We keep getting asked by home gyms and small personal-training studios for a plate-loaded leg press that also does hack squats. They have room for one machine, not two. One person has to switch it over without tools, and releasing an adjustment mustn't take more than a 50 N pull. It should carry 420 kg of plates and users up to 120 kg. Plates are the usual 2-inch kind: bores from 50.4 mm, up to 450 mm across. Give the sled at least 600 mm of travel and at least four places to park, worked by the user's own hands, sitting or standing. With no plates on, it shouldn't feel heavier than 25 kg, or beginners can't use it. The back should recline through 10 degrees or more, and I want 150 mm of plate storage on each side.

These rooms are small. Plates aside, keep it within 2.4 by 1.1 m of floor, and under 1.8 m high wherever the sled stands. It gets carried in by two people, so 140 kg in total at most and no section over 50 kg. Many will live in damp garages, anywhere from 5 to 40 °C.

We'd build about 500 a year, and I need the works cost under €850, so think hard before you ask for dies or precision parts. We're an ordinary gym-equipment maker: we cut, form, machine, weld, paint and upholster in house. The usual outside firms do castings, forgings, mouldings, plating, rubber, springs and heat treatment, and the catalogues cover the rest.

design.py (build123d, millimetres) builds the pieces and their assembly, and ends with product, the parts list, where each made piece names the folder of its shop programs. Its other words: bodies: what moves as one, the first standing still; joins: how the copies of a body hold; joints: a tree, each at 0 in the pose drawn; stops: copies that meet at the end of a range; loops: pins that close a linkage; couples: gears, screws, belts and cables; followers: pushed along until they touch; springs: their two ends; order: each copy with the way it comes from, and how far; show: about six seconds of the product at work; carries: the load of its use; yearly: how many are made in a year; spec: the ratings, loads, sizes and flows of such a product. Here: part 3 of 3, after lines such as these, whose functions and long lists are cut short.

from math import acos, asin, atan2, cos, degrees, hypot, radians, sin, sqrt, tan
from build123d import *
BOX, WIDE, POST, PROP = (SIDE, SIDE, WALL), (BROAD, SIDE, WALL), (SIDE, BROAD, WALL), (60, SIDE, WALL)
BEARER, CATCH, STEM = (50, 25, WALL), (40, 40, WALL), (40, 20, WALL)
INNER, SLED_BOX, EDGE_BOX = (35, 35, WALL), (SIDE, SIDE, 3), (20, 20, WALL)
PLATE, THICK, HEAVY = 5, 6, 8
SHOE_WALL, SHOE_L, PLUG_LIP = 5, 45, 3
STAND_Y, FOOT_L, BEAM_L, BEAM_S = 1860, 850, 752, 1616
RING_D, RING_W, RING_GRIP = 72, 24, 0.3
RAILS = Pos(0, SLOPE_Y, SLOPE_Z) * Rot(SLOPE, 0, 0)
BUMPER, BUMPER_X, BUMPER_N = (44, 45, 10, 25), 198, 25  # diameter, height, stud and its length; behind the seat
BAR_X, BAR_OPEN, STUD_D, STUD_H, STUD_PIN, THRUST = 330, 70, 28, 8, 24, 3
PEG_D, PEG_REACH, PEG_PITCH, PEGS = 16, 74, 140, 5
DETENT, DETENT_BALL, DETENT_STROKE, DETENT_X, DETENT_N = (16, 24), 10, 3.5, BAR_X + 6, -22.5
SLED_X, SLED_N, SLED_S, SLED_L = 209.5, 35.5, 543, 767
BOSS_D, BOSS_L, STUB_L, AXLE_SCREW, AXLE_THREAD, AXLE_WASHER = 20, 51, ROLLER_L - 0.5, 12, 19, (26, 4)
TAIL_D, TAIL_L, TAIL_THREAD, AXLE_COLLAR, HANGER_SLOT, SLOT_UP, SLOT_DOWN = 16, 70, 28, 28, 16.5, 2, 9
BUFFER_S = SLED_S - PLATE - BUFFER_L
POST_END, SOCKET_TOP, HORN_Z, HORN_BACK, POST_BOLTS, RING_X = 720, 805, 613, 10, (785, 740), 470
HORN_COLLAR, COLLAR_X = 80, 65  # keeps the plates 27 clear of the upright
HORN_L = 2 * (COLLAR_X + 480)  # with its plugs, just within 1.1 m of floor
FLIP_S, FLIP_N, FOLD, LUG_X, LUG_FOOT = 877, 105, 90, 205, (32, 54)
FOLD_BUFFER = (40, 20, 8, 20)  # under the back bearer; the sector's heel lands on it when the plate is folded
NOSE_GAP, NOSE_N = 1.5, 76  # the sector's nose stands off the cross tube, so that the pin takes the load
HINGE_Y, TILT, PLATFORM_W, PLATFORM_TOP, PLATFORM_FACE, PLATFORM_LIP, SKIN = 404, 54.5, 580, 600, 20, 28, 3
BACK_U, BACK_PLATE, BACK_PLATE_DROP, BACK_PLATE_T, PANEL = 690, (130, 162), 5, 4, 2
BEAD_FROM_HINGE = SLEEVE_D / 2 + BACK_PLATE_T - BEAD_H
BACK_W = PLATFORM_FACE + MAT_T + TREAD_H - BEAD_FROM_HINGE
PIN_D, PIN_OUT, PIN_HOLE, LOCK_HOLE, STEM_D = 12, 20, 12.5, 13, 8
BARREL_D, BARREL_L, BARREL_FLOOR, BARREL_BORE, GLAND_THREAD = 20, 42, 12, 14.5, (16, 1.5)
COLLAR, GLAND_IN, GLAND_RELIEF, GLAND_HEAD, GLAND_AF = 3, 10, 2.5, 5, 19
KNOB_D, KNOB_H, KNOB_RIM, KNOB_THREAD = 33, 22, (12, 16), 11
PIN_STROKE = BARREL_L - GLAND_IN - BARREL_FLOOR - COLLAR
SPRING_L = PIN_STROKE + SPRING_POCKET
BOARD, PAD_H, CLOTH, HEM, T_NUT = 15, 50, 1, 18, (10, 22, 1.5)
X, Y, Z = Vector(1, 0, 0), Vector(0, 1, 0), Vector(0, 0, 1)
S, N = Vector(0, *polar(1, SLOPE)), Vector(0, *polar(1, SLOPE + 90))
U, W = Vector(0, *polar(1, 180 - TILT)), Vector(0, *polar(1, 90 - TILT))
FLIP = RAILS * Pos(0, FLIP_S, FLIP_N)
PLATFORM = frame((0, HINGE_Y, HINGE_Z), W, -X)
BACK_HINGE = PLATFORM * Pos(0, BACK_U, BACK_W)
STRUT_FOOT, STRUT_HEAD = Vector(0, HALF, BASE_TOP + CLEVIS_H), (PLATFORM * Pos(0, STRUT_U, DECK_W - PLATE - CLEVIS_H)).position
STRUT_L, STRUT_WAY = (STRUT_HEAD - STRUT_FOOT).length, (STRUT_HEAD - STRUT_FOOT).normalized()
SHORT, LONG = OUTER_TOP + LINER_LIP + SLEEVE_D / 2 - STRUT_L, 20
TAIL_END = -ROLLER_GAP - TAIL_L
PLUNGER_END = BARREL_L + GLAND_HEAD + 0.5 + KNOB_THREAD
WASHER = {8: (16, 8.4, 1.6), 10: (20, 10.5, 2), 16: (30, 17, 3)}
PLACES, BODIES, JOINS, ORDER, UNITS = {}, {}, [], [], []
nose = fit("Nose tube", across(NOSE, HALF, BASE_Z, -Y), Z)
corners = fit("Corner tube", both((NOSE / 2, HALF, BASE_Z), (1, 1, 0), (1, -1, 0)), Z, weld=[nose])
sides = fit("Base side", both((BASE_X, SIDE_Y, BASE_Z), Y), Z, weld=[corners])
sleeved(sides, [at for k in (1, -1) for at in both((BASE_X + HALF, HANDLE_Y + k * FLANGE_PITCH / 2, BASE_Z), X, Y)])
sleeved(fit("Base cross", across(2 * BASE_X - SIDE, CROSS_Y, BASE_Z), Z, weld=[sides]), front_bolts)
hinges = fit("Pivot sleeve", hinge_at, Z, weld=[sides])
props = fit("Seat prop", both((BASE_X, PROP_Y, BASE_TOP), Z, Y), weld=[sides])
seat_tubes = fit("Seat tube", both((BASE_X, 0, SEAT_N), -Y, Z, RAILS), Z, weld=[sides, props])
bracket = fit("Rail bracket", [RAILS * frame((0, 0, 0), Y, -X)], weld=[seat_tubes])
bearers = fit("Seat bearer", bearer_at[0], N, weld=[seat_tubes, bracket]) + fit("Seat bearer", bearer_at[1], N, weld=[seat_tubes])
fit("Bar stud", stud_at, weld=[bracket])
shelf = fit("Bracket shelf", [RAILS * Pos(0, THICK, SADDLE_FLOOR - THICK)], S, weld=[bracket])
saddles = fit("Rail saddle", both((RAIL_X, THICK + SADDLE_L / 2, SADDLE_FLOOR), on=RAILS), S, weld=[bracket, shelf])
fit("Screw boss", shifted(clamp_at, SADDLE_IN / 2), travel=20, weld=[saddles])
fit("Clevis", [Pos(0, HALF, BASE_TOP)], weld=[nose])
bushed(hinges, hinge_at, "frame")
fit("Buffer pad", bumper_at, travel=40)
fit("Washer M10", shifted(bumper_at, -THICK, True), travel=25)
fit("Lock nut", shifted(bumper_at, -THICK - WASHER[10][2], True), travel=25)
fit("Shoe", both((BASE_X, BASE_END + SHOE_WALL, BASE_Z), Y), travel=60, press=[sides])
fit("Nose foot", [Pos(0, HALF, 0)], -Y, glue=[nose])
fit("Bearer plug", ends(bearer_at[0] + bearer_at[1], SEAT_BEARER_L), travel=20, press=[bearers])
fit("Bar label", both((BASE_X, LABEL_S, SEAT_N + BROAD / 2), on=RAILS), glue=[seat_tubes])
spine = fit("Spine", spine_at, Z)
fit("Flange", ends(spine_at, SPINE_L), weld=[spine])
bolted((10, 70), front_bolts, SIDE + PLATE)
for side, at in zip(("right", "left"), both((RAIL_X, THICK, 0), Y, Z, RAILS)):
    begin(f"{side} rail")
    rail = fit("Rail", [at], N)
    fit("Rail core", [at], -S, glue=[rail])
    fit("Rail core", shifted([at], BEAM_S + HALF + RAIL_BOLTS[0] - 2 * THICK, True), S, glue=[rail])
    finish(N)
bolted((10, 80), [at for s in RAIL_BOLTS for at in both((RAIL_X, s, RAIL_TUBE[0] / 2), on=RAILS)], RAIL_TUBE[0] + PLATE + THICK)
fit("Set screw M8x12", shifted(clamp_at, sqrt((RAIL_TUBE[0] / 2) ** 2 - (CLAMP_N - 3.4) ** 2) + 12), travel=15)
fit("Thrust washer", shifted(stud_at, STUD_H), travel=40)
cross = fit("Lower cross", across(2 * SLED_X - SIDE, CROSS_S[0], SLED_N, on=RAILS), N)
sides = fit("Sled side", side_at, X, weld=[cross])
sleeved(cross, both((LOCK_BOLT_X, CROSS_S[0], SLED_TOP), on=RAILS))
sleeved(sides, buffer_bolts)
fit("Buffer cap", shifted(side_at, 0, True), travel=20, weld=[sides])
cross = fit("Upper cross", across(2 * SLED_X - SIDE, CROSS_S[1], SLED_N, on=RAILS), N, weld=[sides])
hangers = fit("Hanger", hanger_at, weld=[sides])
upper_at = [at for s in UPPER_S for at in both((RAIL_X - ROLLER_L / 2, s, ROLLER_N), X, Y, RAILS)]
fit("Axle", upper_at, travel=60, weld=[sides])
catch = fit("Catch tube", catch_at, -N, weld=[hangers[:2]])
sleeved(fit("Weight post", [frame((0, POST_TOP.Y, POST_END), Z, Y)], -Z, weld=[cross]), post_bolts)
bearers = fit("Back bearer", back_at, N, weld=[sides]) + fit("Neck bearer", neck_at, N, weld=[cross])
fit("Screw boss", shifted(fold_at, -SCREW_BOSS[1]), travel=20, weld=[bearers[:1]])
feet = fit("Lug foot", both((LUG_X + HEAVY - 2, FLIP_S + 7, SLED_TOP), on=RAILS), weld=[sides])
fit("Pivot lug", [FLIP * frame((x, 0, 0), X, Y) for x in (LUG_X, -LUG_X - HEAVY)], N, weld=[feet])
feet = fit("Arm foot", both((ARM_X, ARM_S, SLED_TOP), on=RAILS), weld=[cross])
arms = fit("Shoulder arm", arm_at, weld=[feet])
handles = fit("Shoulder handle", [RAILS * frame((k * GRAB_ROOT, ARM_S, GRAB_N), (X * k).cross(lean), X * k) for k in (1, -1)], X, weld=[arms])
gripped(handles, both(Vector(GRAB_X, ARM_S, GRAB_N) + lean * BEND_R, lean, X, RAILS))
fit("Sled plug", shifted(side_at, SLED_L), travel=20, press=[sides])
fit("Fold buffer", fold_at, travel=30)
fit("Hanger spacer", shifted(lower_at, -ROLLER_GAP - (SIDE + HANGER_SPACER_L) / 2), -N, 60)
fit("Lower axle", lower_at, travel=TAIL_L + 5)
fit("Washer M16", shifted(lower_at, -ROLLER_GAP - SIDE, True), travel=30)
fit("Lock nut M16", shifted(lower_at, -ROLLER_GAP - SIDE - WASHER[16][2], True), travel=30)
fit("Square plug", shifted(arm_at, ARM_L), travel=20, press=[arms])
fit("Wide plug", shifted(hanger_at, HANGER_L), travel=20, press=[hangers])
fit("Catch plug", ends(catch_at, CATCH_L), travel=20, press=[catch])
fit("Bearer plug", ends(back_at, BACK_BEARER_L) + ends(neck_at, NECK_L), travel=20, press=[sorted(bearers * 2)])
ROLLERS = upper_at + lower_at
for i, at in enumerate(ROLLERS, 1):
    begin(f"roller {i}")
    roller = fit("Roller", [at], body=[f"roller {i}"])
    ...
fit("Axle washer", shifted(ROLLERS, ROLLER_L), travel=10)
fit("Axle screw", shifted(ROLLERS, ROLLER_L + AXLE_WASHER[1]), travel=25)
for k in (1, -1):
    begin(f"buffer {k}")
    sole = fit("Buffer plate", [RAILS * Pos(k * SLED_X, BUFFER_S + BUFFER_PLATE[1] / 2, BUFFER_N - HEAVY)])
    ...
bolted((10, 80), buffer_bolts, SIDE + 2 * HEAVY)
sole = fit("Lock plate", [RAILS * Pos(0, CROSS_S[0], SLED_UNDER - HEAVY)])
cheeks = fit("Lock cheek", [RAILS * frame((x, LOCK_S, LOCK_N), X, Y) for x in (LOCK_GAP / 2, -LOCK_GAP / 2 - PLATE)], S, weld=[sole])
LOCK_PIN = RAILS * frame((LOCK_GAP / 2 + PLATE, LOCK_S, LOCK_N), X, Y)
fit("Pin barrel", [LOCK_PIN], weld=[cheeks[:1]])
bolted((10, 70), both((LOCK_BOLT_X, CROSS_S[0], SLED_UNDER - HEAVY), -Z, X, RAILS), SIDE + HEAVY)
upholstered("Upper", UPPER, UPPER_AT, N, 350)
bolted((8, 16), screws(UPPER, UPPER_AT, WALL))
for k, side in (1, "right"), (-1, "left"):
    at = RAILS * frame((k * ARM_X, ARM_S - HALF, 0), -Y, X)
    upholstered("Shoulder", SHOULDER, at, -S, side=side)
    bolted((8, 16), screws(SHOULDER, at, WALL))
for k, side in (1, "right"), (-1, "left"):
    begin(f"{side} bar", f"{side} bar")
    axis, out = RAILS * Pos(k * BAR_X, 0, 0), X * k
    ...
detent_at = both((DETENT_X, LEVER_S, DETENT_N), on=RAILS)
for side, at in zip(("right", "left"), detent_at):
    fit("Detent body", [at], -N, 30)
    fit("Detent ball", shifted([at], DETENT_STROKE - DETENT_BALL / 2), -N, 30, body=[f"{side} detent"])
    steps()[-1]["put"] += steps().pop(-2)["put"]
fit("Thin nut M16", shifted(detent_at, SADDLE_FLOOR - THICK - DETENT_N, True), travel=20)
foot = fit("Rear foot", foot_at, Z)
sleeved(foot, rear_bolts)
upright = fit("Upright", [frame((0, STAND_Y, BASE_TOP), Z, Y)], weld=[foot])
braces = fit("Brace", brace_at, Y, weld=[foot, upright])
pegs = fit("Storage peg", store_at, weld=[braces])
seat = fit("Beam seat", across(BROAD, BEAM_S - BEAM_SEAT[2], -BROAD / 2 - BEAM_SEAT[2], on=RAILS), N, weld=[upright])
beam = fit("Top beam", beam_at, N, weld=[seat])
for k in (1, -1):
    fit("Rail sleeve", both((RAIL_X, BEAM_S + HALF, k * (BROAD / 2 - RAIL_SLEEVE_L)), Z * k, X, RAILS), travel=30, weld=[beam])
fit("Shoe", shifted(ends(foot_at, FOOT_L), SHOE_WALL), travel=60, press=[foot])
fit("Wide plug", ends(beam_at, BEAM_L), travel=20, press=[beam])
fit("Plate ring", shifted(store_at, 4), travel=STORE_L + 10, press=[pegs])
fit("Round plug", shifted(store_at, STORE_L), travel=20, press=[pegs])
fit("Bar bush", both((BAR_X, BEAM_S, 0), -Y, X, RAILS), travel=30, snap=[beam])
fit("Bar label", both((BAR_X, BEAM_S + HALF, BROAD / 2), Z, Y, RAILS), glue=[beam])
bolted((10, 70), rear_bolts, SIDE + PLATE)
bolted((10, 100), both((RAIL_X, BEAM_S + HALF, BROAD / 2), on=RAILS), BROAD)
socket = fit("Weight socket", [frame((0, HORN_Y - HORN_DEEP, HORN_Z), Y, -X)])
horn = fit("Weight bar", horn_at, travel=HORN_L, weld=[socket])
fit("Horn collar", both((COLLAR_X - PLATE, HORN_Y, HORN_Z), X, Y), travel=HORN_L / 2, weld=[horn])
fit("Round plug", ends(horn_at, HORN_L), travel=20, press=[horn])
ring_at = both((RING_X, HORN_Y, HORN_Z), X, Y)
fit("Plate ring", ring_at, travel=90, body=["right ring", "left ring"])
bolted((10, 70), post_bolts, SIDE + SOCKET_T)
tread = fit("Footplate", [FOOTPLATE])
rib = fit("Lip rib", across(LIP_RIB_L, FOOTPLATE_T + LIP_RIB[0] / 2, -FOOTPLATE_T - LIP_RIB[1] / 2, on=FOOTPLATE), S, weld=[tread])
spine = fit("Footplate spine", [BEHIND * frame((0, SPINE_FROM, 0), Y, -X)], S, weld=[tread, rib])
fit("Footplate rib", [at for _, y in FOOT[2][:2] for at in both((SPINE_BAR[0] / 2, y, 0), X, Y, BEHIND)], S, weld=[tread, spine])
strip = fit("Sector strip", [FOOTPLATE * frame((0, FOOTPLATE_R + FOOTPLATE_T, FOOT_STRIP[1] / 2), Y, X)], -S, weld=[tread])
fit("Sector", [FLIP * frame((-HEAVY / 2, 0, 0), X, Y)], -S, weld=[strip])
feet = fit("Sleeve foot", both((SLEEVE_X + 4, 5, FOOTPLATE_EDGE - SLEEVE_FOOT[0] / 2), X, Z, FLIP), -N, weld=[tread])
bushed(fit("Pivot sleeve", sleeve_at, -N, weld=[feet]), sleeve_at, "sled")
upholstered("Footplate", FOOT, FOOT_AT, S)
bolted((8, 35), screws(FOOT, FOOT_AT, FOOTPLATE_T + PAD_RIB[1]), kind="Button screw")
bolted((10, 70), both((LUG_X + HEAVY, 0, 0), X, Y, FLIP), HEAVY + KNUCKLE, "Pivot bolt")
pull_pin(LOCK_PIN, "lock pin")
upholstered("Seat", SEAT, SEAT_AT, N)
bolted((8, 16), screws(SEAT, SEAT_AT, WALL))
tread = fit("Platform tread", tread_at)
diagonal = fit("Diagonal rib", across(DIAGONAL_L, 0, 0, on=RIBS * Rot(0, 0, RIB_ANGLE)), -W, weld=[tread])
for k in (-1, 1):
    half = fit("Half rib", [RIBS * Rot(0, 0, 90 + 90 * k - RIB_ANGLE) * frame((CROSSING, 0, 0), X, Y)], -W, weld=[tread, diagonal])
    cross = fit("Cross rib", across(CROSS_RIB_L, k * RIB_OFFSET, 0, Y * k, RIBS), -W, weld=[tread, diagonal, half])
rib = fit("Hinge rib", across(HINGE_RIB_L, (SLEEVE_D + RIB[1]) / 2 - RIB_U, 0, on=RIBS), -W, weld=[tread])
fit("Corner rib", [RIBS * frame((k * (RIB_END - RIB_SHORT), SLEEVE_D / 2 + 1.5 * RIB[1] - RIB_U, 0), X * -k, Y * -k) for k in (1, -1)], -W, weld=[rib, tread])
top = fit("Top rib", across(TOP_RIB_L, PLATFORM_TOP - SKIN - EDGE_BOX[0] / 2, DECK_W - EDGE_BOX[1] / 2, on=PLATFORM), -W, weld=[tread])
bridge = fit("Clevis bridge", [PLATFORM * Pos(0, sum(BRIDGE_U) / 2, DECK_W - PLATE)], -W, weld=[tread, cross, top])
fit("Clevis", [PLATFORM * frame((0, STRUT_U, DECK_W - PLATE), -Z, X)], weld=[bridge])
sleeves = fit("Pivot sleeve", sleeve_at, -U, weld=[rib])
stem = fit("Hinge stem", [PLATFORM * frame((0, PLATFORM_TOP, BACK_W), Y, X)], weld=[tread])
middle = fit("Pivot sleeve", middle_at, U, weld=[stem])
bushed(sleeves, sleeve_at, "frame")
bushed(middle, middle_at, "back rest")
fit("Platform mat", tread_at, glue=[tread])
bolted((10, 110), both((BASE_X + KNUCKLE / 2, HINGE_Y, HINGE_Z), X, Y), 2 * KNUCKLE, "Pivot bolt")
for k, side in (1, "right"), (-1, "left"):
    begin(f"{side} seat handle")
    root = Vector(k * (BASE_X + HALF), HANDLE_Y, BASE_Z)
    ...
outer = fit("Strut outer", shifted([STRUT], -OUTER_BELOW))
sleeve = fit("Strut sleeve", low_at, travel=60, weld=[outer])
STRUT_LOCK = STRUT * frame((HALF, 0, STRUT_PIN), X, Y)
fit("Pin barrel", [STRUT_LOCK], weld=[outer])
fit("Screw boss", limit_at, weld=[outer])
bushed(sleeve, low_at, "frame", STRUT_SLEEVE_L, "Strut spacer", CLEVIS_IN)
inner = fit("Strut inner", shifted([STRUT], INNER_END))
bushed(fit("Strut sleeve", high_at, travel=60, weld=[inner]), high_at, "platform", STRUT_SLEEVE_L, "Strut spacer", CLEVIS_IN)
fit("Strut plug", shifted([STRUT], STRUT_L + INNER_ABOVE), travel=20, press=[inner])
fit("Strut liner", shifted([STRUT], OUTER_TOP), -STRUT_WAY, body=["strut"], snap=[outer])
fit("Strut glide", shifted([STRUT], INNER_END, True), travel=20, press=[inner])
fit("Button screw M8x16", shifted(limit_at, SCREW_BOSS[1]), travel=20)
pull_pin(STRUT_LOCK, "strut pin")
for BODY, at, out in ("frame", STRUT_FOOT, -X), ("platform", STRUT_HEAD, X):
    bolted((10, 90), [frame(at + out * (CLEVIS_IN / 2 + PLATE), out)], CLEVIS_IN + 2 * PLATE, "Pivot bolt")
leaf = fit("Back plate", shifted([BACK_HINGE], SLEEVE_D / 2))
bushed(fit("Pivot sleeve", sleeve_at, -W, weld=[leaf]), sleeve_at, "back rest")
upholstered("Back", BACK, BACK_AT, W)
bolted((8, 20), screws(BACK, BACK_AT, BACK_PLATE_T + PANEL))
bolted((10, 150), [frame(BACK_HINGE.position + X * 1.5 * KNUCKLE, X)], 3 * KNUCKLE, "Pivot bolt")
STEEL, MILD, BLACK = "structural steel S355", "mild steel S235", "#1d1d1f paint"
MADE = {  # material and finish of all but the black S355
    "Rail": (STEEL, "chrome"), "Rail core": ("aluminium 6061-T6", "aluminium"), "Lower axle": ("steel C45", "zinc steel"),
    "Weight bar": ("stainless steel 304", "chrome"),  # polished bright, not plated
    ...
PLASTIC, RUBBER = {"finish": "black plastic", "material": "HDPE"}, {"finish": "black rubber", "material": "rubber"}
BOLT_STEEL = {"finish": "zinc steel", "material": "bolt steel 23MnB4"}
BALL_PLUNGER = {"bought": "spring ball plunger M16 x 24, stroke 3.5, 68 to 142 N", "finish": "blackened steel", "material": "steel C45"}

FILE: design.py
def male(d, pitch, length):
    return [{"male": True, "d": d, "pitch": pitch, "from": [0, 0, 0], "to": [0, 0, -length]}]

BOUGHT = {
    **{name: {"bought": "ISO4017 " + name.split()[-1]} for name in PLACES if name.startswith("Bolt")},
    **{name: {"bought": "ISO7380 " + name.split()[-1], "finish": "zinc steel"} for name in PLACES if name.startswith("Button")},
    **{f"Pivot bolt M10x{length}": {"bought": f"part-threaded hexagon bolt M10 x {length}, class 8.8", **BOLT_STEEL,
                                    "threads": [{"male": True, "d": 10, "pitch": 1.5, "from": [0, 0, thread - length], "to": [0, 0, -length]}]}
       for length, thread in ((70, 26), (90, 26), (110, 26), (150, 32))},  # ISO 4014
    **{f"Washer M{d}": {"bought": f"ISO7089 M{d}"} for d in WASHER},
    "Lock nut": {"bought": "ISO7040 M10"}, "Lock nut M16": {"bought": "ISO7040 M16"}, "Thin nut M16": {"bought": "ISO4035 M16"},
    "Set screw M4x5": {"bought": "ISO4026 M4x5"}, "Set screw M8x12": {"bought": "ISO4026 M8x12", "finish": "zinc steel"},
    "Thrust washer": {"bought": "NYLON M16", "finish": "black plastic"},
    "Bearing outer": {"bought": "BEARING 6003", "finish": "blackened steel"}, "Bearing inner": {"bought": "BEARING 6003"},
    "Axle screw": {"bought": "button head socket screw M12 x 20 with locking patch", **BOLT_STEEL, "threads": male(AXLE_SCREW, 1.75, 20)},
    "T-nut": {"bought": "pronged T-nut M8 x 13", "finish": "zinc steel", "material": MILD,
              "threads": [{"male": False, "d": 8, "pitch": 1.25, "from": [0, 0, T_NUT[2]], "to": [0, 0, 2 - BOARD]}]},
    "Pivot bush": {"bought": "flanged sintered bush 14 x 18 x 16, flange 22 x 2", "finish": "steel", "material": "sintered bronze"},  # ISO 2795, tinned
    "Buffer pad": {"bought": "urethane bumper 44 x 45, 90 Shore A, on a steel base with M10 stud", **RUBBER, "material": "TPU", "threads": male(10, 1.5, BUMPER[3])},
    "Fold buffer": {"bought": "rubber-metal buffer 40 x 20 with steel faces and M8 stud", **RUBBER, "threads": male(8, 1.25, FOLD_BUFFER[3])},
    "Detent body": {**BALL_PLUNGER, "threads": male(DETENT[0], 2, DETENT[1])}, "Detent ball": BALL_PLUNGER,
    "Shoe": {"bought": "ribbed outer end cap for tube 45 x 45", **RUBBER}, "Plate ring": {"bought": "bumper ring for 2-inch plate pegs", **RUBBER},
    "Lever grip": {"bought": "closed hand grip for 25 mm tube", **RUBBER}, "Strut liner": {"bought": "snap-in telescopic tube liner 35 in 45", **PLASTIC, "material": "PP"},
    "Platform mat": {"bought": "self-adhesive chequer matting, cut to size", **RUBBER},
    "Bar label": {"bought": "self-adhesive label 80 x 32, printed: SHUT THE BARS ONLY WHILE THE SLED IS HELD", "finish": "#e8b800 plastic", "material": "PVC"},
    "Round plug": {"bought": "ribbed tube plug 48", **PLASTIC}, "Strut glide": {"bought": "telescopic tube glide 35 in 45", **PLASTIC},
    **{f"{name} plug": {"bought": f"ribbed tube plug {w} x {h}", **PLASTIC}
       for name, (w, h, _) in (("Square", BOX), ("Sled", SLED_BOX), ("Wide", WIDE), ("Catch", CATCH), ("Bearer", BEARER), ("Strut", INNER))}}

THREADS = {
    "Pin barrel": [(False, *GLAND_THREAD, BARREL_L, BARREL_L - GLAND_IN - 3)], "Pin gland": [(True, *GLAND_THREAD, -GLAND_RELIEF, -GLAND_IN)],
    "Lower axle": [(True, TAIL_D, 2, TAIL_END + TAIL_THREAD, TAIL_END)],
    "Plunger": [(True, STEM_D, 1.25, PLUNGER_END - KNOB_THREAD - 1, PLUNGER_END)], "Pin knob": [(False, STEM_D, 1.25, 0, KNOB_THREAD + 2)]}


def made(name):
    material, look = MADE.get(name, (STEEL, BLACK))
    threads = [{"male": male, "d": d, "pitch": pitch, "from": [0, 0, a], "to": [0, 0, b]} for male, d, pitch, a, b in THREADS.get(name, [])]
    return {"folder": name.lower().replace(" ", "_"), "material": material, "finish": look, **({"threads": threads} if threads else {})}


def joint(name, kind, on, at, axis, span=None, **more):
    return {"name": name, "type": kind, "on": on, "moves": name, "at": list(at), "axis": list(axis), **({"range": span} if span else {}), **more}


def spring(copy, at, fixed, moving):
    seat = BARREL_FLOOR + COLLAR
    return {"copy": copy, "from": [moving, list((at * Pos(0, 0, seat)).position)], "to": [fixed, list((at * Pos(0, 0, seat + SPRING_L)).position)]}

DOWN, UP = THICK + BUMPER[1] + PLATE - BUFFER_S, BEAM_S - SLED_S - SLED_L - PLUG_LIP
LIP_EDGE = BACK_W - PLATFORM_FACE + PLATFORM_LIP, BACK_U - PLATFORM_TOP
BACK_FLIP = 180 + degrees(asin(BEAD_FROM_HINGE / hypot(*LIP_EDGE)) - atan2(*LIP_EDGE))
OVERSHOOT = -degrees(atan2(NOSE_GAP, NOSE_N))
SIDES = (1, 1, "right"), (2, -1, "left")
OPEN = {"right bar": BAR_OPEN, "left bar": BAR_OPEN}
RATED, SLED_WEIGHT, USER = 420 * 9.81, 44 * 9.81, 1200
PUSH = (RATED + SLED_WEIGHT) * S.Z

product = {
    "name": "Leg press and hack squat", "yearly": 500,
    "pieces": {name: BOUGHT.get(name) or made(name) for name in PLACES},
    "bodies": BODIES, "joins": JOINS, "order": ORDER,
    "joints": [
        joint("sled", "slide", "frame", RAILS.position, S, [DOWN, UP], after=OPEN, holds_by=["Catch tube-1", "Catch peg-3"]),
        *[joint(f"roller {i}", "hinge", "sled", at.position, X) for i, at in enumerate(ROLLERS, 1)],
        *[joint(f"{side} bar", "hinge", "frame", (RAILS * Pos(k * BAR_X, 0, 0)).position, S * -k, [0, BAR_OPEN], holds_by=[f"Detent ball-{i}", f"Lever block-{i}"])
          for i, k, side in SIDES],
        *[joint(f"{side} detent", "slide", "frame", detent_at[i - 1].position, N, [-DETENT_STROKE, 0]) for i, _, side in SIDES],
        *[joint(f"{side} ring", "slide", "sled", ring_at[i - 1].position, X * k, [COLLAR_X - RING_X, HORN_L / 2 - RING_W - RING_X], comes_out=True,
                holds_by=[f"Plate ring-{i + 2}", "Weight bar-1"]) for i, k, side in SIDES],
        joint("lock pin", "slide", "sled", LOCK_PIN.position, X, [0, PIN_STROKE]),
        # Footplate and platform are held by hand while their pins are out, and the back rest while it is turned over.
        joint("footplate", "hinge", "sled", FLIP.position, X, [OVERSHOOT, FOLD], after={"lock pin": PIN_STROKE}, holds_by=["Plunger-1", "Sector-1"]),
        joint("strut", "hinge", "frame", STRUT_FOOT, X),
        joint("strut pin", "slide", "strut", STRUT_LOCK.position, X, [0, PIN_STROKE]),
        joint("strut leg", "slide", "strut", STRUT_HEAD, STRUT_WAY, [SHORT, LONG], after={"strut pin": PIN_STROKE}, holds_by=["Plunger-2", "Strut inner-1"]),
        joint("platform", "hinge", "frame", PLATFORM.position, X),
        joint("back rest", "hinge", "platform", BACK_HINGE.position, X, [0, BACK_FLIP])],
    "loops": [{"between": ["strut leg", "platform"], "at": list(STRUT_HEAD), "axis": list(X)}],
    "couples": [{"follows": f"roller {i}", "drive": "sled", "friction": True, "between": [f"Roller-{i}", f"Rail-{2 - i % 2}"]} for i in range(1, len(upper_at) + 1)],
    "followers": [{"joint": f"{side} detent", "between": [f"Detent ball-{i}", f"Lever block-{i}"], "toward": 1} for i, _, side in SIDES],
    "stops": [{"joint": name, "at": at, "between": pair} for name, at, *pair in (
        ("sled", DOWN, "Buffer cap-3", "Buffer pad-1"), ("sled", UP, "Sled plug-1", "Top beam-1"),
        *[(f"{side} bar", 0, f"Safety lever-{i}", "Rail bracket-1") for i, _, side in SIDES],
        *[(f"{side} bar", BAR_OPEN, f"Stop pin-{i}", f"Rail saddle-{i}") for i, _, side in SIDES],
        *[(f"{side} ring", COLLAR_X - RING_X, f"Plate ring-{i + 2}", f"Horn collar-{i}") for i, _, side in SIDES],
        *[(pin, at, f"Plunger-{i}", f"{piece}-{i}") for i, pin in ((1, "lock pin"), (2, "strut pin")) for at, piece in ((0, "Pin barrel"), (PIN_STROKE, "Pin gland"))],
        ("footplate", OVERSHOOT, "Sector-1", "Lower cross-1"), ("footplate", FOLD, "Sector-1", "Fold buffer-1"),
        ("strut leg", SHORT, "Strut sleeve-2", "Strut liner-1"), ("strut leg", LONG, "Strut inner-1", "Button screw M8x16-1"),
        ("back rest", 0, "Back panel-1", "Platform mat-1"), ("back rest", BACK_FLIP, "Back panel-1", "Platform tread-1"))],
    "springs": [spring("Pin spring-1", LOCK_PIN, "sled", "lock pin"), spring("Pin spring-2", STRUT_LOCK, "strut", "strut pin")],
    "carries": [{"on": ["Weight bar-1"], "newtons": RATED}, {"on": ["Seat cover-1"], "newtons": USER}],
    "show": [{"move": OPEN, "seconds": 0.8}, {"move": {"sled": -2 * PEG_PITCH}, "seconds": 1.4}, {"move": {"sled": PEG_PITCH}, "seconds": 1.8},
             {"move": {"sled": 0}, "seconds": 1}, {"move": dict.fromkeys(OPEN, 0), "seconds": 0.8}],
    "spec": {"size": [1096, 1959, 1420], "grams": 128300,
             "loads": [{"on": "Footplate-1", "newtons": PUSH, "way": list(S)}, {"on": "Platform tread-1", "newtons": PUSH + USER * W.Z, "way": list(-W)},
                       *[{"on": f"Shoulder cover-{i}", "newtons": PUSH / 2, "way": list(S)} for i in (1, 2)]]},
}
